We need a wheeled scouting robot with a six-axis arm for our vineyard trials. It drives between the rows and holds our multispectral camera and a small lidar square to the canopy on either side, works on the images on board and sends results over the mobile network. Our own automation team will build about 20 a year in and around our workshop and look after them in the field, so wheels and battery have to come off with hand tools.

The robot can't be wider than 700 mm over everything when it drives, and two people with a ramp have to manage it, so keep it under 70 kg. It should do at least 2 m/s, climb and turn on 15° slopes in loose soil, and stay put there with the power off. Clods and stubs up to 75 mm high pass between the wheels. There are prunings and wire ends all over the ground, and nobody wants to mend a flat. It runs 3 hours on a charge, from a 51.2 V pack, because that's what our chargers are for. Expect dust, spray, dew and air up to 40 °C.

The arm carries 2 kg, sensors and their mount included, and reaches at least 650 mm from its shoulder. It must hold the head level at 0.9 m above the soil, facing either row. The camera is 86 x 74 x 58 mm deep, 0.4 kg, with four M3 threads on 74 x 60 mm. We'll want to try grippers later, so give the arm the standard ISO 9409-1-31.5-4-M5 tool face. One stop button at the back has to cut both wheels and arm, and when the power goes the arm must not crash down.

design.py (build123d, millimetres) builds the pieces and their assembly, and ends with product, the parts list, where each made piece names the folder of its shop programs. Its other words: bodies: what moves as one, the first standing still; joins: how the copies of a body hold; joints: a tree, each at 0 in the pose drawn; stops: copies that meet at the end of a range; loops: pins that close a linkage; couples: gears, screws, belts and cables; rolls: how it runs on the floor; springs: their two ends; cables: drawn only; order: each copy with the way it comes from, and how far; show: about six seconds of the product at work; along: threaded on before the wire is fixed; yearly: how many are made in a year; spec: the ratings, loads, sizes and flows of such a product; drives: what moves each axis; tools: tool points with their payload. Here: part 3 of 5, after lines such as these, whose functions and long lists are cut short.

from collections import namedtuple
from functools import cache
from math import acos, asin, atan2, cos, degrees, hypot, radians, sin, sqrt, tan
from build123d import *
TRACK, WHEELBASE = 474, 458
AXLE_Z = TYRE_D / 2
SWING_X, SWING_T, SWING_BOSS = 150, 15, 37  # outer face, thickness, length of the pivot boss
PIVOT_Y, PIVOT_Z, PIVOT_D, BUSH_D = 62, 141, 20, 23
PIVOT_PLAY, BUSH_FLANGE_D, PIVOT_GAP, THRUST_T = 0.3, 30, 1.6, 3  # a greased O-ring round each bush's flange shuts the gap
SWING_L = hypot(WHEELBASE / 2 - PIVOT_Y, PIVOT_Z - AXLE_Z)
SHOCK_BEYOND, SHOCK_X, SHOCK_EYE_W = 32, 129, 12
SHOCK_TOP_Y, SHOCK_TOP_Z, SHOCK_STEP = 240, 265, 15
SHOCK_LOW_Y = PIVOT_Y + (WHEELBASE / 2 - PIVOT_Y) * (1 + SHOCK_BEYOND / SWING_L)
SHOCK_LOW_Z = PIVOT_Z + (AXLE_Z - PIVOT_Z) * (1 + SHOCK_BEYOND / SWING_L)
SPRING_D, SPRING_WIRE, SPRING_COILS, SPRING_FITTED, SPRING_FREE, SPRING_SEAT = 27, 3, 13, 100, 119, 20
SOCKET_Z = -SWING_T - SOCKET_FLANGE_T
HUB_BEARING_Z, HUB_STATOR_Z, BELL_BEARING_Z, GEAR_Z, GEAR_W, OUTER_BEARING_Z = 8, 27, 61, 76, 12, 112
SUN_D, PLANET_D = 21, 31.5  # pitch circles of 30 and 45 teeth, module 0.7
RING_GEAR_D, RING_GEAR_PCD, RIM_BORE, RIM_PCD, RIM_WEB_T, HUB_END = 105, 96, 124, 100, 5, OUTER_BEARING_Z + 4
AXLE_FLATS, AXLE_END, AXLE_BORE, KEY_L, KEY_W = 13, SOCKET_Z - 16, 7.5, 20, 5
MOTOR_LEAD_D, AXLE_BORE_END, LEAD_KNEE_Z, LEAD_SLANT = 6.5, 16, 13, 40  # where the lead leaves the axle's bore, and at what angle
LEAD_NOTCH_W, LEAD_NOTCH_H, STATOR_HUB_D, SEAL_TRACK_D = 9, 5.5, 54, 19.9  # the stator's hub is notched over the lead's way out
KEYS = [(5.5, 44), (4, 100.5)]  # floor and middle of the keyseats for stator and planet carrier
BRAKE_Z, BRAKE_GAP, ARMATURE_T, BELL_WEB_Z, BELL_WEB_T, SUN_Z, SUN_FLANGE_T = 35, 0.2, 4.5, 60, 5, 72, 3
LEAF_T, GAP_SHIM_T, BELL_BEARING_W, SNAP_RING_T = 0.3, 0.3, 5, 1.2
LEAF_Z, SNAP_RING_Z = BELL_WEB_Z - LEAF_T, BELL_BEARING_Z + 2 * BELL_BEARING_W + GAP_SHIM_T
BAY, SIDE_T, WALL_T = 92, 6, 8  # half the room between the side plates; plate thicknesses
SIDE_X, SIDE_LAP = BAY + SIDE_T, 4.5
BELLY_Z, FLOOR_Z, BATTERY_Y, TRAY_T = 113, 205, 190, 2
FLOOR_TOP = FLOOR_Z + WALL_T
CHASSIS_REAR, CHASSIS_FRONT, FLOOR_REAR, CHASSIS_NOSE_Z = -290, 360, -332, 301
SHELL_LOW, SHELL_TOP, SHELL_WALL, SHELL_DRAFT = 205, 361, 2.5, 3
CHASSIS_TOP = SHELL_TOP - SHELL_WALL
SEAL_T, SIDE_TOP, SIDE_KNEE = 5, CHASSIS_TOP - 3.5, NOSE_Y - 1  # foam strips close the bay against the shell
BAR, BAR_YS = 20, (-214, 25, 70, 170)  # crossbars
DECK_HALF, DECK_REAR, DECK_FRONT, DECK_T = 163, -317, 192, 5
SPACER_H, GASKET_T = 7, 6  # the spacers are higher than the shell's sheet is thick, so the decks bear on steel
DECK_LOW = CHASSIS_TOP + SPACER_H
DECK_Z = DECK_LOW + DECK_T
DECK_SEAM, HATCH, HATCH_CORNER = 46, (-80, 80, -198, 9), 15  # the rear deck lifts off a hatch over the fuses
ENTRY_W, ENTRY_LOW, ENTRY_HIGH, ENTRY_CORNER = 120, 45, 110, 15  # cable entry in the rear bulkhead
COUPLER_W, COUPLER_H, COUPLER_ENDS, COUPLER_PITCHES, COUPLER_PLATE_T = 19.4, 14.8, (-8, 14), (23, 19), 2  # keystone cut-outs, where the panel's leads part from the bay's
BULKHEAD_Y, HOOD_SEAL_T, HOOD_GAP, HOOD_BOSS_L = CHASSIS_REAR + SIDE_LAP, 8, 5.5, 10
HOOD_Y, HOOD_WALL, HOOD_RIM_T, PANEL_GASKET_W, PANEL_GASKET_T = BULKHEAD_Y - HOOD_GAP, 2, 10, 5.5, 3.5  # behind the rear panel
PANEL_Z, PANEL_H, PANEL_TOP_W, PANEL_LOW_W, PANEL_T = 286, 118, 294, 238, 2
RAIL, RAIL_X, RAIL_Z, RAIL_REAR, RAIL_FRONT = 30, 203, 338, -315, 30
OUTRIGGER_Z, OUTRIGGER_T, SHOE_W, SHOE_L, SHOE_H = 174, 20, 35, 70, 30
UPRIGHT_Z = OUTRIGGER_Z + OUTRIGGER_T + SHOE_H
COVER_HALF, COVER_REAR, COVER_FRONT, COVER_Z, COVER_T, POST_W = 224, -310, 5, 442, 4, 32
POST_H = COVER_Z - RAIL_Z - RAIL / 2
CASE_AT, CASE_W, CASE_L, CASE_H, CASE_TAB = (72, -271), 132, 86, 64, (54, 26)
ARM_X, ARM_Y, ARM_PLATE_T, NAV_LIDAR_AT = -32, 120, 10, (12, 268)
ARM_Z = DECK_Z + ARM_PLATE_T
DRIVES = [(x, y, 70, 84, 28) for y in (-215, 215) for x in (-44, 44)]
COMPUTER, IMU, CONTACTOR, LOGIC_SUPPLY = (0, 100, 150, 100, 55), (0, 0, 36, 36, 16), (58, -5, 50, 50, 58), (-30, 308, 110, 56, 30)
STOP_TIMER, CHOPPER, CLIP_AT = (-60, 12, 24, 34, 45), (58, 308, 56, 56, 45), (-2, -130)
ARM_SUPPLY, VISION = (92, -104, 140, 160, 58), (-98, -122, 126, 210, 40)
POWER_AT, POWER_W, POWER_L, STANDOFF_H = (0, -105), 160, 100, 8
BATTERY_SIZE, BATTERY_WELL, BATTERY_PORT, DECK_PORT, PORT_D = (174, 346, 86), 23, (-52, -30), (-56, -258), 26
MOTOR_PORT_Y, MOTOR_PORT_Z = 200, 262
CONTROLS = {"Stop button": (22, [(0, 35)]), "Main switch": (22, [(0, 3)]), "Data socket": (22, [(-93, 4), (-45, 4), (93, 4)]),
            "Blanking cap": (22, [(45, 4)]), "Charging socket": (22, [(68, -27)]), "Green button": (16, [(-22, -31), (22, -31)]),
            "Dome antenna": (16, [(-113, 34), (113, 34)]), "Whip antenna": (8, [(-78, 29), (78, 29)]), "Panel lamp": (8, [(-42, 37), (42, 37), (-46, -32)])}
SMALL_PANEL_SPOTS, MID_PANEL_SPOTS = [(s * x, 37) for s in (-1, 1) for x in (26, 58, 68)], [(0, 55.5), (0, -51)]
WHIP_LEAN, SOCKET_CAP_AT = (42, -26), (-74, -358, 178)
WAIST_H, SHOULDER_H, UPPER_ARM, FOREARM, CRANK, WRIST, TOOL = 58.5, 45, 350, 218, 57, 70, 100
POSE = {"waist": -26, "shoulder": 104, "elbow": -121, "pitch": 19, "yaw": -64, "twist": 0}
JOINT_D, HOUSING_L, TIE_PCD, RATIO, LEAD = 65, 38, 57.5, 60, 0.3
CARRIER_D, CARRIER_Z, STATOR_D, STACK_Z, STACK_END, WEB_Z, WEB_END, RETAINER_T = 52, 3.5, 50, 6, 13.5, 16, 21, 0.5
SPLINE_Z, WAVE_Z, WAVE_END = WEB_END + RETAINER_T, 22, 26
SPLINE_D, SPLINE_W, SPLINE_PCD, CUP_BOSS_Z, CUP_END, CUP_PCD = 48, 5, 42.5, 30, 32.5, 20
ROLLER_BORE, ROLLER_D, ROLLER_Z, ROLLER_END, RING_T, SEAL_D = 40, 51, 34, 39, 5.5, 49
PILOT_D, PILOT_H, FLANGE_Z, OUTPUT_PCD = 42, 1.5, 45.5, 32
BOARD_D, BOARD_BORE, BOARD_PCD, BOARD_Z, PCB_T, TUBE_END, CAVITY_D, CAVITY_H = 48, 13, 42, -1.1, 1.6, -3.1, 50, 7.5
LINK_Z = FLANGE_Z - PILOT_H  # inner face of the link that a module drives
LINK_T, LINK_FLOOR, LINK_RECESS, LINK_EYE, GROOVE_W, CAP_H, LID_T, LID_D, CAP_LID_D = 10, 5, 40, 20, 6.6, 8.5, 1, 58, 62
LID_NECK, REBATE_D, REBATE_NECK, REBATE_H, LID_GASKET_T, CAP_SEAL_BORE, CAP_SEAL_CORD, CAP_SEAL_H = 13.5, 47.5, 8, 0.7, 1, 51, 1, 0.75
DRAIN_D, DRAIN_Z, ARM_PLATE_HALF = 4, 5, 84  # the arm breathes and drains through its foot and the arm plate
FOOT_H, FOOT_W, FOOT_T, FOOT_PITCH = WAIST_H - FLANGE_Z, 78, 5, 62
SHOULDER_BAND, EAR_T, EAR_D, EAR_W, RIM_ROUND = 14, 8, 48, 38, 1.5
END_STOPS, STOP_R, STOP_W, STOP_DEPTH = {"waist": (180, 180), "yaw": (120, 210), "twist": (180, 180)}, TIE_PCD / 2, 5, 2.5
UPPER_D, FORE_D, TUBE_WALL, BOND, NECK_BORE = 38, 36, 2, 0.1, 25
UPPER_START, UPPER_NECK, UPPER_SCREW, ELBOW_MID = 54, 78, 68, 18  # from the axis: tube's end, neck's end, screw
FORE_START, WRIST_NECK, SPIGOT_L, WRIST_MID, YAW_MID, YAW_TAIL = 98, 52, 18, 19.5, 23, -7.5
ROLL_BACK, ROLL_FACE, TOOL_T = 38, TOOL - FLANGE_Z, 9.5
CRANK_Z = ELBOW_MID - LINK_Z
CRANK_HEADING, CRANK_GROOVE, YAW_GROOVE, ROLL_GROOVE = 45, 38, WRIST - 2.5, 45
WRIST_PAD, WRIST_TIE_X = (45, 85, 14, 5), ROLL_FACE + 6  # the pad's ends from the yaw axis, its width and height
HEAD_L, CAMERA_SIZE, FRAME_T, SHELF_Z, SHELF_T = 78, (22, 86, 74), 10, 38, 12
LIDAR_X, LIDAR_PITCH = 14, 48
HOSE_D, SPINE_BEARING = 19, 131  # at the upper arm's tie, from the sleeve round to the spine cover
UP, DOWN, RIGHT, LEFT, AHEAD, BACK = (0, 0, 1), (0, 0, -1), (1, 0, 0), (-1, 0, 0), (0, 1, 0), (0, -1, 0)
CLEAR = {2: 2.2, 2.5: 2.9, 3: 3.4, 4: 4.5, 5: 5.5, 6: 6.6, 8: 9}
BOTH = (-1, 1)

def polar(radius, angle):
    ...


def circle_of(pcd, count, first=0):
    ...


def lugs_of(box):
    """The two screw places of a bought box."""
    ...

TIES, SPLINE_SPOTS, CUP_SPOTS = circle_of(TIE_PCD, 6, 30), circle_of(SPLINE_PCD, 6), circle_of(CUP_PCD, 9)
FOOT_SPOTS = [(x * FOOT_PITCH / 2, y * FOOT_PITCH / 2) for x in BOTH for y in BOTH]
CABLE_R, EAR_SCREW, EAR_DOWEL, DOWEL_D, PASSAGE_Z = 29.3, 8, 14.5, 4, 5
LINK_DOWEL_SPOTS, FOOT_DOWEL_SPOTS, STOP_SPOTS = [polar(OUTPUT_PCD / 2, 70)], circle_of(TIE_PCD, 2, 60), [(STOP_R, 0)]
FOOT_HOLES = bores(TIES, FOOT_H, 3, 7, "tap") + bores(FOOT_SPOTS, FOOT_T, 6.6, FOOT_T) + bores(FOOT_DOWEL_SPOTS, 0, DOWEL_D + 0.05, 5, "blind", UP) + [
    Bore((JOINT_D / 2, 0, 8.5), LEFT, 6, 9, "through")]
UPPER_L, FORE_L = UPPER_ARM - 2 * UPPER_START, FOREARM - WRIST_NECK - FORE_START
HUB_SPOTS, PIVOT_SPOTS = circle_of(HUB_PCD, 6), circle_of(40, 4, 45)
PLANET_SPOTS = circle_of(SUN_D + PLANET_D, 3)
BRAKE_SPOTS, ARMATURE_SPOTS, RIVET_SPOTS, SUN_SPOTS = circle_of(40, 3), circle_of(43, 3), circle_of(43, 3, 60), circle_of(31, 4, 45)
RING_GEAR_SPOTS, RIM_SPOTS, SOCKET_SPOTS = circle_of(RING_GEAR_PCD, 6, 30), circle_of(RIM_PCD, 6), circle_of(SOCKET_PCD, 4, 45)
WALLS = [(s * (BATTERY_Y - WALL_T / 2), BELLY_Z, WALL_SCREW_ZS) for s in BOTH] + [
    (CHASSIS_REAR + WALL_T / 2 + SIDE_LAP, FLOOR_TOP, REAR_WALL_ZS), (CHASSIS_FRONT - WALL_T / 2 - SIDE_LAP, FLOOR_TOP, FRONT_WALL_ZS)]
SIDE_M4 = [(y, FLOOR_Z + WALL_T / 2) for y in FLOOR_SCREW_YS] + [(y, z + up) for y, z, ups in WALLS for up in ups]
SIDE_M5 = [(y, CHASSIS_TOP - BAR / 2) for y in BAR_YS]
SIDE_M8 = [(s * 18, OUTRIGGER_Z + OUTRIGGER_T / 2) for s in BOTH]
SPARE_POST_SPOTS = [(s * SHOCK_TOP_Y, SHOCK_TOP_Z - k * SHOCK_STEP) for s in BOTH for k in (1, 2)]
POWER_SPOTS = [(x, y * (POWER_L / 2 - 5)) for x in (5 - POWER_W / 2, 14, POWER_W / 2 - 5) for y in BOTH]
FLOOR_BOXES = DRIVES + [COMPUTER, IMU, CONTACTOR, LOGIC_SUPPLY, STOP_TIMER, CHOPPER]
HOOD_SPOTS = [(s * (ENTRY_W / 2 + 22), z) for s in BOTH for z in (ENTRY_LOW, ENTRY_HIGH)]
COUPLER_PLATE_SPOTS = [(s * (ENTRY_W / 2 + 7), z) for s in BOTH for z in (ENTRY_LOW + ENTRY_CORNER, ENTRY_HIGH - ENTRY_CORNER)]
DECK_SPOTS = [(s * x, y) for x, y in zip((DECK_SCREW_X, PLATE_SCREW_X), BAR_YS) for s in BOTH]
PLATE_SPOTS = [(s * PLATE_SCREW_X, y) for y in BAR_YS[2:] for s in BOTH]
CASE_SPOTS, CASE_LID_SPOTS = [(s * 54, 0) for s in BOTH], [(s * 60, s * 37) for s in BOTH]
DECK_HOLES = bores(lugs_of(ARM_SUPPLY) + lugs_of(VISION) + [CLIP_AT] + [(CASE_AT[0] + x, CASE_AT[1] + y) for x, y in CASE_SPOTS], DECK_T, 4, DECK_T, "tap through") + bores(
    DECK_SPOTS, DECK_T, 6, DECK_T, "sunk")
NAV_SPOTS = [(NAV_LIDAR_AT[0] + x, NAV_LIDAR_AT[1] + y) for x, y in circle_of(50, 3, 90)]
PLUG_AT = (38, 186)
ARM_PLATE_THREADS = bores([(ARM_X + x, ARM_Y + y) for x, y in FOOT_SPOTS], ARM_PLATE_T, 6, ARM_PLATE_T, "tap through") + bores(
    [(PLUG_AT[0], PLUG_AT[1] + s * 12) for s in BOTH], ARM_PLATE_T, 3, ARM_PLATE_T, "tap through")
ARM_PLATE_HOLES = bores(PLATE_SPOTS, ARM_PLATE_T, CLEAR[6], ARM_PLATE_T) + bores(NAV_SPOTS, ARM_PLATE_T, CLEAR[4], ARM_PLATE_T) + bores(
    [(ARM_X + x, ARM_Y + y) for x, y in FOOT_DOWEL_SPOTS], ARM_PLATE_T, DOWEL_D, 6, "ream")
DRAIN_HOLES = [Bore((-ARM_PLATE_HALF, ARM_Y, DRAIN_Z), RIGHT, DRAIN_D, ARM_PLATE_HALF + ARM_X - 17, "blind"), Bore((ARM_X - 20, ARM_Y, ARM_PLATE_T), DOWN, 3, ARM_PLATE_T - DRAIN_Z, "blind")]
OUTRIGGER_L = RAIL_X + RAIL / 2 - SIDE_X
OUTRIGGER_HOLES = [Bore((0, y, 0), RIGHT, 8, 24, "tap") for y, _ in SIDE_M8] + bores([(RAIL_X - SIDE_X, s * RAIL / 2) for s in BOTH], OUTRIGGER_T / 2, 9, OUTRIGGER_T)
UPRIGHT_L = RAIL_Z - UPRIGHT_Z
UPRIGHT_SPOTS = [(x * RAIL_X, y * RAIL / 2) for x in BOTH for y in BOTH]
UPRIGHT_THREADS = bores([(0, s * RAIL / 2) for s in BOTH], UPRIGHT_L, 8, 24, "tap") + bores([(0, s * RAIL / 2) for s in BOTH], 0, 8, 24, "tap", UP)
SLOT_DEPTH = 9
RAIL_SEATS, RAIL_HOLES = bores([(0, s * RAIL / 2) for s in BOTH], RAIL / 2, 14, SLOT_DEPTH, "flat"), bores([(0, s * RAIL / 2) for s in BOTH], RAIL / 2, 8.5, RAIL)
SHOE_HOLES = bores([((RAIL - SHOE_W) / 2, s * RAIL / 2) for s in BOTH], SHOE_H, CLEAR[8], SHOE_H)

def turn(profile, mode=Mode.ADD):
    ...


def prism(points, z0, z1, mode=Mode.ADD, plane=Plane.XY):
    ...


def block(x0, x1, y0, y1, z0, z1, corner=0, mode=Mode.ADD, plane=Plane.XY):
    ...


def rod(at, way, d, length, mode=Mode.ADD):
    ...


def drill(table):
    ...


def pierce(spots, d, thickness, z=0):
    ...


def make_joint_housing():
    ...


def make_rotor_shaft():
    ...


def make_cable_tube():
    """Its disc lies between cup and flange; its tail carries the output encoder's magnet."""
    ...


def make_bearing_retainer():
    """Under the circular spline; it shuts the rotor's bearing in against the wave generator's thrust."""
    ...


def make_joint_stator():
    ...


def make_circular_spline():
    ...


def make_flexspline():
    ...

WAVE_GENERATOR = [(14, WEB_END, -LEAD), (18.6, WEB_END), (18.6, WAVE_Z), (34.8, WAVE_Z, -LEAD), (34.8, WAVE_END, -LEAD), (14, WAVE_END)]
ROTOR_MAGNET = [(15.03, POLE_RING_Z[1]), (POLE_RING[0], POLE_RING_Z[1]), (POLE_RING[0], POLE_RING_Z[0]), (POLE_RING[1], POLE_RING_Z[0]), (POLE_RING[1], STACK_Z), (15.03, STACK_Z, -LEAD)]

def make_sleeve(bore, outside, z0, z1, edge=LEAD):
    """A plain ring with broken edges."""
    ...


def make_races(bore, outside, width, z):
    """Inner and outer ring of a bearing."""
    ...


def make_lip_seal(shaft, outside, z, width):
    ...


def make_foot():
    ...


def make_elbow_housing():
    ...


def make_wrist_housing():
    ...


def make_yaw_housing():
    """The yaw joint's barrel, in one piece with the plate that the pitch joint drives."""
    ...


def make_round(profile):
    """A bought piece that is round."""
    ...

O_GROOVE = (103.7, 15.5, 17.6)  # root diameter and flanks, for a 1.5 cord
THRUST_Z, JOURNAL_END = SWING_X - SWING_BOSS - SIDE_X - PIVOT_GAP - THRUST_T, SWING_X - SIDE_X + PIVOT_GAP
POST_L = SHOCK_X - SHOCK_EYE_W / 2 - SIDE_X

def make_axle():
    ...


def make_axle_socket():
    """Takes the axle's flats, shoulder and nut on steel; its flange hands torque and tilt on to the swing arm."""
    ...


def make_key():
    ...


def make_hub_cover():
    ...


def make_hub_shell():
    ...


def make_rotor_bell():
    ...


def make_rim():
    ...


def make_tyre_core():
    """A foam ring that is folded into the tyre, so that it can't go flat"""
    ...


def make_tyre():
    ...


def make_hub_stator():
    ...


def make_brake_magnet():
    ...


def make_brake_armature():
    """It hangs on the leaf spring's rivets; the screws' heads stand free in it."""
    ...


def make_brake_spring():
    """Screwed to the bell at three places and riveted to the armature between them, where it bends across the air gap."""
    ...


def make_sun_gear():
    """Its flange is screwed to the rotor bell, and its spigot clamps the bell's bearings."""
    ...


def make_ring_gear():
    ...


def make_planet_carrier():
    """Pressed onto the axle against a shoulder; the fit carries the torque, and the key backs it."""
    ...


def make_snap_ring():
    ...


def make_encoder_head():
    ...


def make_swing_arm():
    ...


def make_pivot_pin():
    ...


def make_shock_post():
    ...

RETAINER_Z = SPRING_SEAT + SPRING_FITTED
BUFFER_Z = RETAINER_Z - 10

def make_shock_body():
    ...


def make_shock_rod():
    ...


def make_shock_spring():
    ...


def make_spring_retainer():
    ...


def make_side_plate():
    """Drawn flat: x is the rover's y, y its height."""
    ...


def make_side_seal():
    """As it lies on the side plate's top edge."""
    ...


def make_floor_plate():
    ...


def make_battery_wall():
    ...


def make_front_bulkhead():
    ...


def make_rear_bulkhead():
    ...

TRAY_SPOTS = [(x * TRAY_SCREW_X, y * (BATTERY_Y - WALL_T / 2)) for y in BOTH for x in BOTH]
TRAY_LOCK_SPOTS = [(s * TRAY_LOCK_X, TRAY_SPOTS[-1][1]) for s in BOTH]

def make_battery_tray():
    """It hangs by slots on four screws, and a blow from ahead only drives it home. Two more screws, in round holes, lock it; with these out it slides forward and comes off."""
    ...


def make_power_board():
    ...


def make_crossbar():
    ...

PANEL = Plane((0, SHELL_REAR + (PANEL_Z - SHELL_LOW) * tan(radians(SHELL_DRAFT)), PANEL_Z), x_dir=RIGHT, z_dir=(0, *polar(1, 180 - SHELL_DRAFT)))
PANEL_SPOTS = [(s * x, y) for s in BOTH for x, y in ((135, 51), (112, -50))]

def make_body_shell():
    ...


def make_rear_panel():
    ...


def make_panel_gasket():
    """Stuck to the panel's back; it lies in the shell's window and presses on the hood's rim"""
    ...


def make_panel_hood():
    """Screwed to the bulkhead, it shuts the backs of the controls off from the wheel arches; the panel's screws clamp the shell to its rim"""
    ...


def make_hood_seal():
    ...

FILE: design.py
def make_deck_gasket():
    """A frame of self-adhesive foam under both decks, with a rung over each crossbar"""
    land = 12
    with BuildPart() as p:
        block(-DECK_HALF, DECK_HALF, DECK_REAR, DECK_FRONT, 0, GASKET_T, 16)
        for rear, front in ((DECK_REAR, BAR_YS[0] - 3), (BAR_YS[0] + 3, BAR_YS[1] - 3), (BAR_YS[2] + 3, BAR_YS[3] - 3)):
            block(land - DECK_HALF, DECK_HALF - land, rear + land, front - land, 0, GASKET_T, 8, Mode.SUBTRACT)
        pierce(DECK_SPOTS + PLATE_SPOTS, 15, GASKET_T)
    return p.part


def make_deck():
    with BuildPart() as p:
        prism([(-DECK_HALF, DECK_REAR, 16), (DECK_HALF, DECK_REAR, 16), (DECK_HALF, DECK_SEAM - 1, 1), (-DECK_HALF, DECK_SEAM - 1, 1)], 0, DECK_T)
        pierce([DECK_PORT], PORT_D, DECK_T)
        drill(DECK_HOLES)
    return p.part


def make_front_deck():
    with BuildPart() as p:
        prism([(-DECK_HALF, DECK_SEAM, 1), (DECK_HALF, DECK_SEAM, 1), (DECK_HALF, DECK_FRONT, 16), (-DECK_HALF, DECK_FRONT, 16)], 0, DECK_T)
        pierce(PLATE_SPOTS, CLEAR[6], DECK_T)
    return p.part


COUPLER_ROWS = [[("Panel lamp", 2), ("Green button", 0), ("Main switch", 0), ("Green button", 1), ("Charging socket", 0)],
                [("Data socket", 0), ("Whip antenna", 0), ("Data socket", 1), ("Whip antenna", 1), ("Data socket", 2)],
                [("Dome antenna", 0), ("Panel lamp", 0), ("Stop button", 0), ("Panel lamp", 1), ("Dome antenna", 1)]]
COUPLERS = {control: ((column - 2) * COUPLER_PITCHES[0], (ENTRY_LOW + ENTRY_HIGH) / 2 + (row - 1) * COUPLER_PITCHES[1])
            for row, line in enumerate(COUPLER_ROWS) for column, control in enumerate(line)}  # across, and above the floor
PANEL_LEAD_D = {"Stop button": 3, "Main switch": 4, "Data socket": 3, "Charging socket": 4, "Green button": 3, "Dome antenna": 3, "Whip antenna": 2, "Panel lamp": 3}


def make_coupler_plate():
    with BuildPart() as p:
        block(-ENTRY_W / 2 - 13, ENTRY_W / 2 + 13, ENTRY_LOW - 4, ENTRY_HIGH + 4, 0, COUPLER_PLATE_T, 6)
        with BuildSketch(), Locations(*COUPLERS.values()):
            Rectangle(COUPLER_W, COUPLER_H)
        extrude(amount=COUPLER_PLATE_T, mode=Mode.SUBTRACT)
        pierce(COUPLER_PLATE_SPOTS, CLEAR[4], COUPLER_PLATE_T)
    return p.part


def make_harness_coupler():
    """A socket at each end, a shoulder on the bay's side of the plate and two springy catches on the other."""
    w, h, t = COUPLER_W / 2 - 0.1, COUPLER_H / 2 - 0.1, COUPLER_PLATE_T
    with BuildPart() as p:
        block(-w, w, -h, h, *COUPLER_ENDS)
        block(-w - 1, w + 1, -h - 1, h + 1, -1.5, 0)
        for s in BOTH:
            block(-5, 5, s * (h - 2.4), s * h, t, COUPLER_ENDS[1] - 2, mode=Mode.SUBTRACT)
            prism([(s * (h - 0.4), t + 0.1), (s * (h + 0.6), t + 0.1), (s * h, COUPLER_ENDS[1] - 2), (s * (h - 1), COUPLER_ENDS[1] - 2)], -4, 4, plane=Plane.YZ)
    return p.part


def make_cable_clip():
    with BuildPart() as p:
        rod((-10, -5, 4.5), AHEAD, 9, 10)
        block(-10, 5, -5, 5, 0, 2)
        rod((-10, -5, 4.5), AHEAD, 6, 10, Mode.SUBTRACT)
        pierce([(0, 0)], CLEAR[4], 2)
    return p.part

def make_arm_plate():
    (x, y), half = NAV_LIDAR_AT, ARM_PLATE_HALF
    with BuildPart() as p:
        prism([(-half, 58, 8), (half, 58, 8), (half, 186, 8), (x + 36, 204, 10), (x + 36, y + 36, 30), (x - 36, y + 36, 30), (x - 36, 204, 10), (-half, 186, 8)], 0, ARM_PLATE_T)
        drill(ARM_PLATE_THREADS + ARM_PLATE_HOLES + DRAIN_HOLES)
    return p.part


# ---------------------------------------------------------------- rack and deck boxes
def slotted_profile(cells, plane=Plane.XY):
    """30 mm profile with 8 mm slots; cells squares long."""
    slot = [(-4.1, 16), (-4.1, 12.8), (-8.2, 12.8), (-8.2, 10), (-4.2, 6), (4.2, 6), (8.2, 10), (8.2, 12.8), (4.1, 12.8), (4.1, 16)]
    with BuildSketch(plane) as sketch:
        RectangleRounded(RAIL, cells * RAIL, 2)
        for k in range(cells):
            with Locations((0, (k - (cells - 1) / 2) * RAIL)):
                Circle(3.4, mode=Mode.SUBTRACT)
                for angle in [90, 270] + [180] * (k == 0) + [0] * (k == cells - 1):
                    Polygon(*slot, align=None, rotation=angle, mode=Mode.SUBTRACT)
        if cells == 2:
            RectangleRounded(22, 9, 2, mode=Mode.SUBTRACT)
    return sketch.sketch


def make_rail():
    with BuildPart() as p:
        extrude(slotted_profile(1, Plane.XZ.offset(-RAIL_REAR)), RAIL_FRONT - RAIL_REAR, dir=AHEAD)
        drill(RAIL_SEATS + RAIL_HOLES)
    return p.part


def make_upright():
    with BuildPart() as p:
        extrude(slotted_profile(2), UPRIGHT_L, dir=UP)
        drill(UPRIGHT_THREADS)
    return p.part


def make_outrigger():
    with BuildPart() as p:
        Box(OUTRIGGER_L, 2 * RAIL, OUTRIGGER_T, align=(Align.MIN, Align.CENTER, Align.CENTER))
        drill(OUTRIGGER_HOLES)
    return p.part


def make_upright_shoe():
    with BuildPart() as p:
        block(-SHOE_W / 2, SHOE_W / 2, -SHOE_L / 2, SHOE_L / 2, 0, SHOE_H)
        drill(SHOE_HOLES)
    return p.part


def make_cover_post():
    """x runs outward from the rail's outer face, z up from its slot."""
    leg = COVER_HALF - RAIL_X - RAIL / 2
    with BuildPart() as p:
        prism([(0, -13), (leg, -13), (leg, POST_H), (-26, POST_H), (-26, POST_H - 7), (0, POST_H - 33, 10)], -POST_W / 2, POST_W / 2, plane=Plane.XZ)
        for s in BOTH:  # tongues in the rail's slot
            prism([(0, s * 5), (-1.8, s * 7), (-1.8, s * POST_W / 2), (0, s * POST_W / 2)], -3.85, 3.85)
        rod((0, 0, 0), RIGHT, CLEAR[6], leg, Mode.SUBTRACT)
        rod((-10, 0, POST_H), DOWN, 5, 10, Mode.SUBTRACT)
    return p.part


POST_YS = (COVER_REAR + POST_W / 2, COVER_FRONT - POST_W / 2)
COVER_SPOTS = [(s * (RAIL_X + RAIL / 2 - 10), y) for y in POST_YS for s in BOTH]


def make_clear_cover():
    with BuildPart() as p:
        block(-COVER_HALF, COVER_HALF, COVER_REAR, COVER_FRONT, 0, COVER_T, 3)
        pierce(COVER_SPOTS, 5, COVER_T)
    return p.part


def make_router_case():
    w, l = CASE_W / 2, CASE_L / 2
    with BuildPart() as p:
        block(-w, w, -l, l, 0, CASE_H, 4)
        block(3 - w, w - 3, 3 - l, l - 3, 2, CASE_H, 2, Mode.SUBTRACT)
        for x, y in CASE_LID_SPOTS:
            block(x - 4.5, x + 4.5, y - 4.5, y + 4.5, 0, CASE_H, 1.5)
        pierce(CASE_LID_SPOTS, 4, 7, CASE_H - 7)
        pierce(CASE_SPOTS, CLEAR[4], 2)
        prism([(0, 8), (8, 16), (1, 25), (-1, 25), (-8, 16)], -w, 3 - w, Mode.SUBTRACT, Plane.YZ)  # way for the leads
    return p.part


def make_router_lid():
    w, l, (tab, drop) = CASE_W / 2, CASE_L / 2, CASE_TAB
    with BuildPart() as p:
        block(-w, w, -l - 2.3, l, 0, 4, 4)
        prism([(-tab / 2, 0), (2 - tab / 2, -drop, 7), (tab / 2 - 2, -drop, 7), (tab / 2, 0)], l + 0.3, l + 2.3, plane=Plane.XZ)
        pierce(CASE_LID_SPOTS, CLEAR[3], 4)
    return p.part


# ---------------------------------------------------------------- bought units
def make_box(size, fins=0):
    """A cased unit with a screw lug at each end."""
    w, l, h = size[-3:]
    with BuildPart() as p:
        block(-w / 2, w / 2, -l / 2, l / 2, 0, h, 4)
        block(-w / 2 + 5, w / 2 - 5, -l / 2 - 10, l / 2 + 10, 0, 2, 2)
        pierce(lugs_of((0, 0, w, l)), CLEAR[4], 2)
        if fins:
            with Locations((0, 0, h)), GridLocations(0, (l - 12) / fins, 1, fins):
                Box(w, (l - 12) / fins / 2, 8, mode=Mode.SUBTRACT)
    return p.part


def make_slab(w, l, h, corner):
    with BuildPart() as p:
        block(-w / 2, w / 2, -l / 2, l / 2, 0, h, corner)
    return p.part


def make_battery():
    """With a carrying strap, and a well in its top for the plugs and the leads' slack."""
    h, (x, y) = BATTERY_SIZE[2], BATTERY_PORT
    with BuildPart() as p:
        add(make_slab(*BATTERY_SIZE, 8))
        block(x - 16, x + 68, y - 15, y + 100, h - BATTERY_WELL, h, 8, Mode.SUBTRACT)
        prism([(-70, h), (-45, h + 5), (45, h + 5), (70, h), (58, h), (44, h + 3.5), (-44, h + 3.5), (-58, h)], 24, 49, plane=Plane.YZ)
    return p.part


def make_nav_lidar():
    with BuildPart() as p:
        turn([(0, 0), (84, 0, -2), (84, 38), (0, 38)])
        pierce(circle_of(50, 3, 90), 4, 8)
    return p.part


def make_arm_plug():
    with BuildPart() as p:
        block(-17, 17, -8, 8, 0, 12, 2)
        block(-5, 5, -16, 16, 0, 2, 2)
        pierce([(0, s * 12) for s in BOTH], CLEAR[3], 2)
    return p.part


def make_isolator():
    with BuildPart() as p:
        block(-14, 14, -18, 32, 0, 6, 4)
        turn([(0, 6), (28, 6), (28, 24), (32, 24), (32, 34, 2), (0, 34)])
        block(-4, 4, -14, 14, 34, 44, 3)
        pierce([(0, 24)], CLEAR[6], 6)
    return p.part


def make_slot_nut():
    with BuildPart() as p:
        prism([(-7.5, -2.2), (7.5, -2.2), (7.5, -4.8), (4, -8.3), (-4, -8.3), (-7.5, -4.8)], -8, 8, plane=Plane.XZ)
        pierce([(0, 0)], 6, 9, -9)
    return p.part


CONTROL_FRONTS = {  # (diameter, z) in front of the panel
    "Stop button": [(29, 0), (29, 8), (23, 9), (23, 14), (18, 14), (18, 22), (29, 24), (29, 34, 4), (17, 34.5), (16, 33.5), (11, 33.5), (10, 35), (0, 35)],
    "Main switch": [(32, 0), (32, 12, 2), (24, 12), (24, 18), (0, 18)],
    "Data socket": [(32, 0), (32, 5), (28, 5), (28, 18, -1), (19, 18), (19, 6), (0, 6)],
    "Blanking cap": [(34, 0), (34, 3, 2), (0, 3)],
    "Charging socket": [(31, 0), (31, 6), (27, 6), (27, 14), (30, 14), (30, 34, 3), (10, 34), (10, 38), (0, 38)],
    "Green button": [(18, 0), (18, 2), (0, 2)],
    "Dome antenna": [(27, 0), (27, 26, 12), (0, 26)],
    "Whip antenna": [(13, 0), (13, 30, 4), (0, 30)],
    "Panel lamp": [(11, 0), (11, 3, 2), (0, 3)]}
CONTROL_DEPTH = 20


def make_control(name):
    d = CONTROLS[name][0]
    with BuildPart() as p:
        turn([(0, -CONTROL_DEPTH), (d, -CONTROL_DEPTH), (d, 0)] + CONTROL_FRONTS[name])
        if name == "Main switch":
            block(-3, 3, -11, 11, 18, 28, 2)
        if name == "Charging socket":
            pierce(circle_of(32, 10), 5, 18, 16)
        if name == "Green button":
            block(-9.5, 9.5, -9.5, 9.5, 0, 8, 1)
            block(-7.5, 7.5, -7.5, 7.5, 8, 11, 1)
        if name == "Whip antenna":
            way = Vector(0, *polar(1, 12))
            rod((0, 0, 23), way, 10, 34)
            add(Solid.make_cone(3.6, 2.4, 108, Plane(Vector(0, 0, 23) + way * 34, z_dir=way)))
    return p.part


SOCKET_CAP = [(0, 0), (33, 0, 2), (33, 14), (26, 14), (26, 4), (0, 4)]
BLANKING_PLUG = [(0, 0), (4, 0), (4, -SIDE_T), (CLEAR[6] + 0.1, -SIDE_T, -0.5), (CLEAR[6] + 0.1, 0), (9, 0), (9, 1.5, 0.5), (0, 1.5)]
BUSH = [(PIVOT_D, -10), (BUSH_D + 0.04, -10, -0.4), (BUSH_D + 0.04, 0), (BUSH_FLANGE_D, 0), (BUSH_FLANGE_D, PIVOT_GAP - 0.1), (PIVOT_D, PIVOT_GAP - 0.1)]


def make_bung(bore, depth):
    return make_round([(0, -depth), (bore + 0.1, -depth, -0.5), (bore + 0.1, 0), (bore + 1.4, 0), (bore + 1.4, 0.8), (0, 0.8)])


def make_grommet(bore, hole, wall):
    return make_round([(bore, -1.5), (hole + 2, -1.5), (hole + 2, 0), (hole, 0), (hole, wall), (hole + 2, wall), (hole + 2, wall + 1.5), (bore, wall + 1.5)])


# Where each lead passes the membrane of its port, and its diameter
BATTERY_WAYS = {"minus": ((-7, -2), 6.5), "plus": ((7, -2), 6.5), "switch": ((0, 7), 4)}
DECK_WAYS = dict(zip(("arm", "enable", "aerial 1", "aerial 2", "vision", "network"), zip(circle_of(15, 6, 120), (6, 2.5, 2, 2, 3.5, 4))))


def make_membrane(wall, ways):
    with BuildPart() as p:
        add(make_grommet(0, PORT_D, wall))
        for spot, d in ways.values():
            pierce([spot], d, wall + 3, -1.5)
    return p.part


def make_o_ring(bore, cord):
    with BuildPart() as p:
        Torus((bore + cord) / 2, cord / 2)
    return p.part


def hexagon(flats, z0, z1, mode=Mode.ADD):
    prism(circle_of(flats / cos(radians(30)), 6), z0, z1, mode)


CAP_HEADS = {2: (3.8, 1.5), 2.5: (4.5, 2), 3: (5.5, 2.5), 4: (7, 3), 5: (8.5, 4), 6: (10, 5), 8: (13, 6)}
BUTTON_HEADS = {2.5: (4.7, 1.5), 3: (5.7, 2), 4: (7.6, 2.5), 5: (9.5, 3), 6: (10.5, 4), 8: (14, 5)}


@cache
def make_screw(standard, d, length):
    head, key = (CAP_HEADS if standard == "ISO4762" else BUTTON_HEADS)[d]
    top, corners = {"ISO4762": (d, [(d, 0), (head, 0), (head, d, -d / 10)]),
                    "ISO7380": (0.55 * d, [(d, 0), (head, 0), (head, 0.08 * d), (0.85 * head, 0.3 * d), (0.5 * head, 0.55 * d)]),
                    "ISO10642": (0, [(d, -0.62 * d), (2.24 * d, 0)])}[standard]
    with BuildPart() as p:
        turn([(0, -length), (d, -length), *corners, (0, top)])
        hexagon(key, top - 0.4 * d, top, Mode.SUBTRACT)
    return p.part


def make_shoulder_screw():
    with BuildPart() as p:
        turn([(0, -SHOCK_EYE_W - 11), (6, -SHOCK_EYE_W - 11), (6, -SHOCK_EYE_W), (8, -SHOCK_EYE_W), (8, 0), (13, 0), (13, 5.5, -0.5), (0, 5.5)])
        hexagon(4, 2.5, 5.5, Mode.SUBTRACT)
    return p.part


def make_nut(d, flats, height):
    with BuildPart() as p:
        hexagon(flats, 0, height)
        pierce([(0, 0)], d, height)
    return p.part


def make_dowel(length, d=DOWEL_D):
    return make_round([(0, 0), (d + 0.012, 0, -d / 10), (d + 0.012, length, -d / 10), (0, length)])  # m6


def make_standoff():
    with BuildPart() as p:
        hexagon(5.5, 0, STANDOFF_H)
        rod((0, 0, 0), DOWN, 3, 6)
        pierce([(0, 0)], 3, 6, STANDOFF_H - 6)
    return p.part


# ---------------------------------------------------------------- places
def frame(origin, x_dir, z_dir):
    return Location(Plane(origin, x_dir=x_dir, z_dir=z_dir))


def seat(at, way=DOWN):
    """The place of a screw whose head bears at this point and whose shank points that way."""
    return Location(Plane(at, z_dir=-Vector(way)))


def seats(place, spots, z, way=DOWN):
    return [place * seat((x, y, z), way) for x, y in spots]


def point(place, x=0, y=0, z=0):
    return [round(v, 4) for v in (place * Pos(x, y, z)).position]


def heading(place, way=UP):
    return [round(v, 7) for v in (place * Pos(way)).position - place.position]


GROUND = Location()
FOOT = Pos(ARM_X, ARM_Y, ARM_Z) * Rot(0, 0, 90)
YOKE = FOOT * Pos(0, 0, WAIST_H) * Rot(0, 0, POSE["waist"])
UPPER = YOKE * Pos(0, 0, SHOULDER_H) * Rot(0, POSE["shoulder"], 0)
FORE = UPPER * Pos(-UPPER_ARM, 0, 0) * Rot(0, POSE["elbow"], 0)
PITCH = FORE * Pos(FOREARM, 0, CRANK) * Rot(0, POSE["pitch"], 0)
YAW = PITCH * Pos(WRIST, 0, 0) * Rot(0, 0, POSE["yaw"])
ROLL = YAW * Pos(ROLL_FACE, 0, 0) * Rot(POSE["twist"], 0, 0)
HEAD = ROLL * Pos(LINK_Z + TOOL_T, 0, 0)
CAMERA_FRAME = HEAD * Pos(HEAD_L, 0, 0)
CAMERA = CAMERA_FRAME * Pos(FRAME_T, 0, 0)
LIDAR = CAMERA_FRAME * Pos(LIDAR_X, 0, SHELF_Z + SHELF_T)
LIDAR_SPOTS = [(s * LIDAR_PITCH / 2, s * LIDAR_PITCH / 2) for s in BOTH]
SHOULDER = UPPER * frame((0, 0, 0), LEFT, AHEAD)

# The seven modules: joint, its sense, the bodies of housing and output, and their places
Module = namedtuple("Module", "joint sense fixed driven case out")
MODULES = [
    Module("waist", 1, "frame", "yoke", FOOT * frame((0, 0, FOOT_H), BACK, UP), YOKE * frame((0, 0, -FLANGE_Z), BACK, UP)),
    *[Module("shoulder", -s, "upper arm", "yoke", UPPER * frame((0, s * SHOULDER_BAND / 2, 0), LEFT, (0, s, 0)),
             YOKE * frame((0, s * SHOULDER_BAND / 2, SHOULDER_H), DOWN, (0, s, 0))) for s in (1, -1)],
    Module("elbow", -1, "upper arm", "forearm", UPPER * frame((-UPPER_ARM, ELBOW_MID, 0), RIGHT, BACK), FORE * frame((0, ELBOW_MID, 0), RIGHT, BACK) * Rot(0, 0, CRANK_HEADING)),
    Module("pitch", -1, "forearm", "pitch link", FORE * frame((FOREARM, WRIST_MID, CRANK), LEFT, BACK), PITCH * frame((0, WRIST_MID, 0), RIGHT, BACK)),
    Module("yaw", -1, "pitch link", "yaw link", PITCH * frame((WRIST, 0, YAW_MID), BACK, DOWN), YAW * frame((0, 0, YAW_MID), RIGHT, DOWN)),
    Module("twist", 1, "yaw link", "head", YAW * frame((ROLL_FACE, 0, 0), DOWN, RIGHT), ROLL * frame((0, 0, 0), DOWN, RIGHT))]
CASES, OUTS = [m.case for m in MODULES], [m.out for m in MODULES]
LINKS = [out * Pos(0, 0, LINK_Z) for out in OUTS]
FOOT_BUSH = CASES[0] * Pos(0, 0, -FOOT_H) * seat(FOOT_HOLES[-1].at, LEFT)
CRANK_PLACE = LINKS[3] * Rot(0, 0, -CRANK_HEADING)
LIDS = [LINKS[k] * Pos(0, 0, LINK_T) for k in (0, 3, 4, 5)]
LID_GASKETS = [lid * Pos(0, 0, -LID_GASKET_T) for lid in LIDS]
UPPER_TUBE, FORE_TUBE = SHOULDER * Pos(UPPER_START, 0, 0), CRANK_PLACE * Pos(FORE_START, CRANK, CRANK_Z)
CUFFS = [UPPER_TUBE, UPPER_TUBE * frame((UPPER_L, 0, 0), LEFT, DOWN)]
BOARDS = [case * frame((0, 0, BOARD_Z + PCB_T), RIGHT, DOWN) for case in CASES]
STOP_RINGS = [m.case * Rot(0, 0, END_STOPS[m.joint][0]) for m in MODULES if m.joint in END_STOPS]
UPPER_TIE, FORE_TIE = UPPER * frame((-205, 0, 0), UP, LEFT) * Rot(0, 0, -SPINE_BEARING), FORE_TUBE * frame((40, 0, 0), (0, 1, 1), RIGHT)
WRIST_TIES = [YAW * frame((x, 0, 0), UP, RIGHT) for x in (WRIST_TIE_X, ROLL_FACE + HOUSING_L - 3)]
UPPER_TIE_GAP, FORE_TIE_GAP, WRIST_TIE_GAP = (UPPER_D + HOSE_D) / 2 + 2, (FORE_D + HOSE_D) / 2 + 8, (JOINT_D + HOSE_D) / 2 + 2

CORNERS = [(side, end) for end in BOTH for side in BOTH]
SWINGS = [frame((s * SWING_X, e * PIVOT_Y, PIVOT_Z), (0, e * (WHEELBASE / 2 - PIVOT_Y), AXLE_Z - PIVOT_Z), (s, 0, 0)) for s, e in CORNERS]
HUBS = [swing * Pos(SWING_L, 0, 0) for swing in SWINGS]
PINS = [frame((s * SIDE_X, e * PIVOT_Y, PIVOT_Z), AHEAD, (s, 0, 0)) for s, e in CORNERS]
POSTS = [frame((s * SIDE_X, e * SHOCK_TOP_Y, SHOCK_TOP_Z), AHEAD, (s, 0, 0)) for s, e in CORNERS]
SHOCKS = [frame((s * SHOCK_X, e * SHOCK_TOP_Y, SHOCK_TOP_Z), RIGHT, (0, e * (SHOCK_LOW_Y - SHOCK_TOP_Y), SHOCK_LOW_Z - SHOCK_TOP_Z)) for s, e in CORNERS]
TYRES = [frame((s * TRACK / 2, e * WHEELBASE / 2, AXLE_Z), DOWN, LEFT) for s, e in CORNERS]
SIDE_PLACES = [frame((x, 0, 0), AHEAD, RIGHT) for x in (-SIDE_X, BAY)]
WALL_PLACES = [frame((0, y + WALL_T / 2, z), RIGHT, BACK) for y, z, _ in WALLS]
COVER_POSTS = [frame((s * (RAIL_X + RAIL / 2), y, RAIL_Z + RAIL / 2), (s, 0, 0), UP) for y in POST_YS for s in BOTH]
ISOLATOR = Pos(-RAIL_X, -160, RAIL_Z + RAIL)
SLOT_SEATS = [post * seat((6, 0, 0), LEFT) for post in COVER_POSTS] + [ISOLATOR * Pos(0, 24, 6)]
PANEL_FACE, PANEL_BACK = Location(PANEL.offset(PANEL_T)), Location(PANEL)
COUPLER_PLATE = WALL_PLACES[2] * Pos(0, 0, -COUPLER_PLATE_T)
POWER, CASE = Pos(*POWER_AT, FLOOR_TOP + STANDOFF_H), Pos(*CASE_AT, DECK_Z)
NUT_SIZES = {22: (27, 4), 16: (20, 4), 8: (11, 2.5)}  # across flats, height


def controls(name):
    piece, leans = make_control(name), WHIP_LEAN if name == "Whip antenna" else (0, 0, 0)
    return [PANEL_FACE * Pos(x, y) * Rot(0, 0, lean) * piece for (x, y), lean in zip(CONTROLS[name][1], leans)]


def panel_nuts(size):
    return copies(make_nut(size, *NUT_SIZES[size]), seats(PANEL_BACK, [spot for d, spots in CONTROLS.values() if d == size for spot in spots], 0, UP))


def copies(piece, places):
    return [place * piece for place in places]


def cap_screws(d, length, places):
    return copies(make_screw("ISO4762", d, length), places)


def button_screws(d, length, places):
    return copies(make_screw("ISO7380", d, length), places)


def on_each(places, spots, z, way=DOWN):
    return [s for place in places for s in seats(place, spots, z, way)]


MIDDLE = [(0, 0)]

if __name__ == "__main__":
    rotor_bearing, tube_bearing = make_races(17, 23, 4, WEB_Z + 1), make_races(8, 12, 3.5, 2)
    crossed_roller = make_races(ROLLER_BORE, ROLLER_D, ROLLER_END - ROLLER_Z, ROLLER_Z)
    cover_bearing, shell_bearing, bell_bearing = make_races(20, 37, 9, HUB_BEARING_Z), make_races(12, 32, 10, 0), make_races(15, 24, BELL_BEARING_W, 0)
    bell_seats = [hub * Pos(0, 0, BELL_BEARING_Z + z) for hub in HUBS for z in (0, BELL_BEARING_W)]
    assembly = Compound(children=[
        Pos(0, 0, FLOOR_Z) * make_floor_plate(),  # Floor plate-1
        *copies(make_side_plate(), SIDE_PLACES),  # Side plate
        *copies(make_battery_wall(), WALL_PLACES[:2]),  # Battery wall
        WALL_PLACES[2] * make_rear_bulkhead(),  # Rear bulkhead-1
        WALL_PLACES[3] * make_front_bulkhead(),  # Front bulkhead-1
        COUPLER_PLATE * make_coupler_plate(),  # Coupler plate-1
        *button_screws(4, 8, seats(COUPLER_PLATE, COUPLER_PLATE_SPOTS, 0, UP)),  # Coupler plate screw
        *copies(make_harness_coupler(), [COUPLER_PLATE * Pos(*spot) for spot in COUPLERS.values()]),  # Harness coupler
        *copies(make_side_seal(), SIDE_PLACES),  # Side seal strip
        *copies(make_round(BLANKING_PLUG), [seat((s * SIDE_X, y, z), (-s, 0, 0)) for s in BOTH for y, z in SPARE_POST_SPOTS]),  # Blanking plug
        Pos(0, WALLS[2][0], SIDE_TOP) * make_slab(2 * BAY, 6, SEAL_T, 0),  # Rear seal strip-1
        make_hood_seal(),  # Hood seal-1
        Pos(0, WALLS[3][0], CHASSIS_NOSE_Z) * make_slab(2 * BAY, 6, SEAL_T, 0),  # Front seal strip-1
        *cap_screws(4, 16, [seat((s * SIDE_X, y, z), (-s, 0, 0)) for s in BOTH for y, z in SIDE_M4]),  # Chassis screw
        *copies(make_crossbar(), [Pos(0, y, z) for y, z in SIDE_M5]),  # Crossbar
        *cap_screws(5, 16, [seat((s * SIDE_X, y, z), (-s, 0, 0)) for s in BOTH for y, z in SIDE_M5]),  # Crossbar screw
        Pos(0, 0, BELLY_Z - TRAY_T) * make_battery_tray(),  # Battery tray-1
        *button_screws(4, 14, seats(GROUND, TRAY_SPOTS + TRAY_LOCK_SPOTS, BELLY_Z - TRAY_T, UP)),  # Tray screw
        Pos(0, 0, BELLY_Z) * make_battery(),  # Battery-1
        Pos(*BATTERY_PORT, FLOOR_Z) * make_membrane(WALL_T, BATTERY_WAYS),  # Battery grommet-1
        *copies(make_slab(150, 60, FLOOR_Z - BELLY_Z - BATTERY_SIZE[2] + 2, 4), [Pos(0, s * 110, BELLY_Z + BATTERY_SIZE[2]) for s in BOTH]),  # Battery pad
        make_body_shell(),  # Body shell-1
        *copies(make_sleeve(6.4, 14, 0, SPACER_H), [Pos(x, y, CHASSIS_TOP) for x, y in DECK_SPOTS + PLATE_SPOTS]),  # Deck spacer
        Pos(0, 0, SHELL_TOP) * make_deck_gasket(),  # Deck gasket-1
        Pos(0, 0, DECK_LOW) * make_deck(),  # Deck-1
        Pos(0, 0, DECK_LOW) * make_front_deck(),  # Front deck-1
        *copies(make_screw("ISO10642", 6, 25), seats(GROUND, DECK_SPOTS, DECK_Z)),  # Deck screw
        Pos(*DECK_PORT, DECK_LOW) * make_membrane(DECK_T, DECK_WAYS),  # Deck grommet-1
        Pos(0, 0, DECK_Z) * make_arm_plate(),  # Arm plate-1
        Pos(0, 0, DECK_Z) * seat(DRAIN_HOLES[0].at, RIGHT) * make_bung(DRAIN_D, 5),  # Drain plug-1
        *cap_screws(6, 35, seats(GROUND, PLATE_SPOTS, ARM_Z)),  # Arm plate screw

        *copies(make_box(DRIVES[0], 8), [Pos(x, y, FLOOR_TOP) for x, y, *_ in DRIVES]),  # Wheel drive
        Pos(*COMPUTER[:2], FLOOR_TOP) * make_box(COMPUTER, 10),  # Control computer-1
        Pos(*IMU[:2], FLOOR_TOP) * make_box(IMU),  # Inertial unit-1
        Pos(*CONTACTOR[:2], FLOOR_TOP) * make_box(CONTACTOR),  # Contactor-1
        Pos(*STOP_TIMER[:2], FLOOR_TOP) * make_box(STOP_TIMER),  # Stop timer-1
        Pos(*CHOPPER[:2], FLOOR_TOP) * make_box(CHOPPER, 5),  # Braking chopper-1
        Pos(*LOGIC_SUPPLY[:2], FLOOR_TOP) * make_box(LOGIC_SUPPLY, 6),  # Logic converter-1
        *button_screws(4, 8, seats(GROUND, [spot for box in FLOOR_BOXES for spot in lugs_of(box)], FLOOR_TOP + 2)),  # Floor box screw
        *copies(make_standoff(), seats(POWER, POWER_SPOTS, -STANDOFF_H)),  # Standoff
        POWER * make_power_board(),  # Power board-1
        *cap_screws(3, 6, seats(POWER, POWER_SPOTS, PCB_T)),  # Power board screw
        *copies(make_grommet(MOTOR_LEAD_D, 12, SIDE_T), [frame((s * BAY, e * MOTOR_PORT_Y, MOTOR_PORT_Z), AHEAD, (s, 0, 0)) for s, e in CORNERS]),  # Motor grommet

        PANEL_BACK * make_rear_panel(),  # Rear panel-1
        PANEL_BACK * Pos(0, 0, -PANEL_GASKET_T) * make_panel_gasket(),  # Panel gasket-1
        *button_screws(4, 12, seats(PANEL_FACE, PANEL_SPOTS, 0)),  # Panel screw
        *copies(make_sleeve(4, 5, -8, 0), seats(PANEL_BACK, PANEL_SPOTS, -SHELL_WALL)),  # Hood insert
        *button_screws(2.5, 8, seats(PANEL_FACE, SMALL_PANEL_SPOTS + MID_PANEL_SPOTS, 0)),  # Small panel screw
        *copies(make_nut(2.5, 5, 2), seats(PANEL_BACK, SMALL_PANEL_SPOTS, 0, UP)),  # Small panel nut
        *copies(make_sleeve(2.5, 3.5, -4, 0), seats(PANEL_BACK, MID_PANEL_SPOTS, -SHELL_WALL)),  # Small hood insert
        make_panel_hood(),  # Panel hood-1
        *copies(make_sleeve(4.3, 9, 0, 0.8, 0), seats(WALL_PLACES[2], HOOD_SPOTS, WALL_T + HOOD_BOSS_L)),  # Hood washer
        *cap_screws(4, 18, seats(WALL_PLACES[2], HOOD_SPOTS, WALL_T + HOOD_BOSS_L + 0.8)),  # Hood screw
        *controls("Stop button"),  # Stop button
        *controls("Main switch"),  # Main switch
        *controls("Data socket"),  # Data socket
        *controls("Blanking cap"),  # Blanking cap
        *controls("Charging socket"),  # Charging socket
        *controls("Green button"),  # Green button
        *controls("Dome antenna"),  # Dome antenna
        *controls("Whip antenna"),  # Whip antenna
        *controls("Panel lamp"),  # Panel lamp
        *panel_nuts(22),  # Panel nut M22
        *panel_nuts(16),  # Panel nut M16
        *panel_nuts(8),  # Panel nut M8
        frame(SOCKET_CAP_AT, RIGHT, BACK) * make_round(SOCKET_CAP),  # Socket cap-1

        *copies(make_pivot_pin(), PINS),  # Pivot pin
        *button_screws(5, 12, on_each(PINS, PIVOT_SPOTS, 6)),  # Pivot screw
        *copies(make_swing_arm(), SWINGS),  # Swing arm
        *copies(make_round(BUSH), [swing * seat((0, 0, z), way) for swing in SWINGS for z, way in ((0, DOWN), (-SWING_BOSS, UP))]),  # Pivot bush
        *copies(make_o_ring(BUSH_FLANGE_D, 2), [swing * Pos(0, 0, z) for swing in SWINGS for z in (PIVOT_GAP / 2, -SWING_BOSS - PIVOT_GAP / 2)]),  # Pivot seal
        *copies(make_sleeve(21, 37, 0, THRUST_T), on_each(PINS, MIDDLE, THRUST_Z)),  # Pivot thrust washer
        *copies(make_sleeve(8.4, 35, 0, 2), on_each(PINS, MIDDLE, JOURNAL_END)),  # Pivot washer
        *button_screws(8, 16, on_each(PINS, MIDDLE, JOURNAL_END + 2)),  # Pivot end screw
        *copies(make_shock_post(), POSTS),  # Shock post
        *cap_screws(6, 16, on_each(POSTS, MIDDLE, -SIDE_T, UP)),  # Shock post screw
        *copies(make_shock_body(), SHOCKS),  # Shock body
        *copies(make_shock_rod(), SHOCKS),  # Shock rod
        *copies(make_spring_retainer(), SHOCKS),  # Spring retainer
        *copies(make_sleeve(8, 18, BUFFER_Z, RETAINER_Z, 1), SHOCKS),  # Shock buffer
        *copies(make_shock_spring(), [shock * Pos(0, 0, SPRING_SEAT) for shock in SHOCKS]),  # Shock spring
        *copies(make_shoulder_screw(), on_each(POSTS, MIDDLE, POST_L + SHOCK_EYE_W) + on_each(HUBS, [(SHOCK_BEYOND, 0)], -SWING_T - SHOCK_EYE_W, UP)),  # Shock screw

        *copies(make_axle(), HUBS),  # Axle
        *copies(make_axle_socket(), HUBS),  # Axle socket
        *cap_screws(5, 16, on_each(HUBS, SOCKET_SPOTS, SOCKET_Z, UP)),  # Socket screw
        *copies(make_sleeve(13, 24, 0, 2.5), on_each(HUBS, MIDDLE, SOCKET_Z, UP)),  # Axle washer

        *copies(make_nut(12, 19, 12), on_each(HUBS, MIDDLE, SOCKET_Z - 2.5, UP)),  # Axle nut
        *copies(make_hub_stator(), HUBS),  # Hub stator
        *copies(make_brake_magnet(), HUBS),  # Brake magnet
        *cap_screws(3, 14, on_each(HUBS, BRAKE_SPOTS, HUB_STATOR_Z, UP)),  # Brake screw
        *copies(make_brake_armature(), HUBS),  # Brake armature
        *copies(make_brake_spring(), HUBS),  # Brake spring
        *cap_screws(3, 6, on_each(HUBS, ARMATURE_SPOTS, LEAF_Z, UP)),  # Armature screw
        *copies(make_sleeve(15.05, 17.5, -GAP_SHIM_T, 0, 0), [hub * Pos(0, 0, z) for hub in HUBS for z in (BELL_BEARING_Z, SNAP_RING_Z)]),  # Gap shim
        *copies(make_snap_ring(), HUBS),  # Bell circlip
        *copies(make_sleeve(MOTOR_LEAD_D, AXLE_BORE + 0.1, AXLE_END, AXLE_END + 12, 0), HUBS),  # Axle cable bush
        *copies(make_sleeve(85, 93.95, 30, 56), HUBS),  # Hub rotor
        *copies(make_rotor_bell(), HUBS),  # Rotor bell
        *copies(bell_bearing[0], bell_seats),  # Bell bearing inner
        *copies(bell_bearing[1], bell_seats),  # Bell bearing outer
        *copies(make_sun_gear(), HUBS),  # Sun gear
        *copies(make_screw("ISO10642", 3, 8), on_each(HUBS, SUN_SPOTS, SUN_Z + SUN_FLANGE_T)),  # Sun screw
        *copies(make_planet_carrier(), HUBS),  # Planet carrier
        *copies(make_sleeve(10.05, PLANET_D - 0.4, 0, GEAR_W), on_each(HUBS, PLANET_SPOTS, GEAR_Z)),  # Planet gear
        *copies(make_ring_gear(), HUBS),  # Ring gear
        *cap_screws(4, 35, on_each(HUBS, RING_GEAR_SPOTS, HUB_END - 4.5)),  # Ring screw
        *copies(make_key(), [hub * Pos(0, *key) for hub in HUBS for key in KEYS]),  # Axle key
        *copies(make_encoder_head(), HUBS),  # Wheel encoder head
        *copies(make_sleeve(40, 50, 17, 18.5), HUBS),  # Wheel encoder ring
        *copies(make_hub_cover(), HUBS),  # Hub cover
        *copies(cover_bearing[0], HUBS),  # Cover bearing inner
        *copies(cover_bearing[1], HUBS),  # Cover bearing outer
        *copies(make_lip_seal(SEAL_TRACK_D, 30, 2.5, 5), HUBS),  # Hub seal
        *copies(make_o_ring(103.5, 1.5), on_each(HUBS, MIDDLE, sum(O_GROOVE[1:]) / 2)),  # Hub O ring
        *copies(make_hub_shell(), HUBS),  # Hub shell
        *copies(shell_bearing[0], on_each(HUBS, MIDDLE, OUTER_BEARING_Z)),  # Shell bearing inner
        *copies(shell_bearing[1], on_each(HUBS, MIDDLE, OUTER_BEARING_Z)),  # Shell bearing outer
        *copies(make_rim(), HUBS),  # Rim
        *button_screws(4, 16, on_each(HUBS, HUB_SPOTS, 9, UP)),  # Hub screw
        *cap_screws(5, 16, on_each(HUBS, RIM_SPOTS, HUB_END + RIM_WEB_T)),  # Wheel screw
        *copies(make_tyre(), TYRES),  # Tyre
        *copies(make_tyre_core(), TYRES),  # Tyre core

        *copies(make_outrigger(), [frame((s * SIDE_X, 0, SIDE_M8[0][1]), (s, 0, 0), UP) for s in BOTH]),  # Outrigger
        *button_screws(8, 25, [seat((s * BAY, y, z), (s, 0, 0)) for s in BOTH for y, z in SIDE_M8]),  # Outrigger screw
        *copies(make_upright_shoe(), [frame((s * (RAIL_X + (SHOE_W - RAIL) / 2), 0, UPRIGHT_Z - SHOE_H), (s, 0, 0), UP) for s in BOTH]),  # Upright shoe
        *copies(make_upright(), [Pos(s * RAIL_X, 0, UPRIGHT_Z) for s in BOTH]),  # Upright
        *cap_screws(8, 70, seats(GROUND, UPRIGHT_SPOTS, OUTRIGGER_Z, UP)),  # Upright screw
        *copies(make_rail(), [Pos(s * RAIL_X, 0, RAIL_Z + RAIL / 2) for s in BOTH]),  # Rail
        *cap_screws(8, 40, seats(GROUND, UPRIGHT_SPOTS, RAIL_Z + RAIL - SLOT_DEPTH)),  # Rail screw
        *copies(make_cover_post(), COVER_POSTS),  # Cover post
        *copies(make_slot_nut(), [post * frame((0, 0, 0), UP, RIGHT) for post in COVER_POSTS] + [ISOLATOR * Pos(0, 24, 0)]),  # Slot nut
        *copies(make_sleeve(6.4, 12, 0, 1.6), SLOT_SEATS),  # Slot washer
        *button_screws(6, 16, on_each(SLOT_SEATS, MIDDLE, 1.6)),  # Slot screw
        *copies(make_sleeve(4, 5, -8, 0), seats(GROUND, COVER_SPOTS, COVER_Z)),  # Cover insert
        Pos(0, 0, COVER_Z) * make_clear_cover(),  # Clear cover-1
        *button_screws(4, 12, seats(GROUND, COVER_SPOTS, COVER_Z + COVER_T)),  # Cover screw
        ISOLATOR * make_isolator(),  # Arm isolator-1
        CASE * make_router_case(),  # Router case-1
        CASE * Pos(0, 0, 2) * Rot(0, 0, 90) * make_box((60, 98, 28)),  # Router-1
        *button_screws(4, 8, seats(CASE, CASE_SPOTS, 4)),  # Router screw
        CASE * Pos(0, 0, CASE_H) * make_router_lid(),  # Router lid-1
        *copies(make_sleeve(3, 4, -5, 0), seats(CASE, CASE_LID_SPOTS, CASE_H) + seats(LIDAR, LIDAR_SPOTS, 0)),  # Small insert
        *button_screws(3, 8, seats(CASE, CASE_LID_SPOTS, CASE_H + 4) + seats(LIDAR, LIDAR_SPOTS, 4)),  # Insert screw
        Pos(*ARM_SUPPLY[:2], DECK_Z) * make_box(ARM_SUPPLY, 12),  # Arm converter-1
        Pos(*VISION[:2], DECK_Z) * make_box(VISION, 16),  # Vision computer-1
        *button_screws(4, 6, seats(GROUND, lugs_of(ARM_SUPPLY) + lugs_of(VISION) + [CLIP_AT], DECK_Z + 2)),  # Deck box screw
        Pos(*CLIP_AT, DECK_Z) * make_cable_clip(),  # Cable clip-1
        Pos(-150, -175, DECK_Z + VISION[4]) * Rot(0, 0, -20) * make_slab(16, 44, 9, 3),  # Gamepad receiver-1
        Pos(*NAV_LIDAR_AT, ARM_Z) * make_nav_lidar(),  # Navigation lidar-1
        Pos(*NAV_LIDAR_AT, ARM_Z) * make_round([(0, 38), (86, 38), (86, 46, 3), (0, 46)]),  # Navigation lidar top-1
        *button_screws(4, 16, seats(GROUND, NAV_SPOTS, DECK_Z, UP)),  # Navigation lidar screw
        Pos(*PLUG_AT, ARM_Z) * make_arm_plug(),  # Arm plug-1
        *button_screws(3, 8, seats(Pos(*PLUG_AT, ARM_Z), [(0, s * 12) for s in BOTH], 2)),  # Arm plug screw

        CASES[0] * Pos(0, 0, -FOOT_H) * make_foot(),  # Foot-1
        *cap_screws(6, 14, seats(FOOT, FOOT_SPOTS, FOOT_T)),  # Foot screw
        *copies(make_dowel(8), seats(CASES[0], FOOT_DOWEL_SPOTS, -FOOT_H - 5)),  # Foot dowel
        FOOT_BUSH * make_sleeve(4.5, 6.1, -4, 1.5, 0),  # Foot cable bush-1
        *copies(make_joint_housing(), CASES[:3] + CASES[6:]),  # Joint housing
        CASES[3] * make_elbow_housing(),  # Elbow housing-1
        CASES[4] * make_wrist_housing(),  # Wrist housing-1
        CASES[5] * make_yaw_housing(),  # Yaw housing-1
        *copies(make_joint_stator(), CASES),  # Joint stator
        *copies(make_sleeve(17.03, 32, STACK_Z, STACK_END), CASES),  # Joint rotor
        *copies(make_rotor_shaft(), CASES),  # Rotor shaft
        *copies(make_round(ROTOR_MAGNET), CASES),  # Rotor magnet
        *copies(rotor_bearing[0], CASES),  # Rotor bearing inner
        *copies(rotor_bearing[1], CASES),  # Rotor bearing outer
        *copies(tube_bearing[0], CASES),  # Tube bearing inner
        *copies(tube_bearing[1], CASES),  # Tube bearing outer
        *copies(make_bearing_retainer(), [case * Pos(0, 0, WEB_END) for case in CASES]),  # Bearing retainer
        *copies(make_round(WAVE_GENERATOR), CASES),  # Wave generator
        *copies(make_circular_spline(), CASES),  # Circular spline
        *cap_screws(2.5, 10, on_each(CASES, SPLINE_SPOTS, SPLINE_Z + SPLINE_W)),  # Spline screw
        *copies(make_flexspline(), OUTS),  # Flexspline
        *cap_screws(3, 10, on_each(OUTS, CUP_SPOTS, CUP_BOSS_Z, UP)),  # Cup screw
        *copies(make_cable_tube(), OUTS),  # Cable tube
        *copies(make_sleeve(8.04, 12, TUBE_END, TUBE_END + 3), OUTS),  # Output magnet
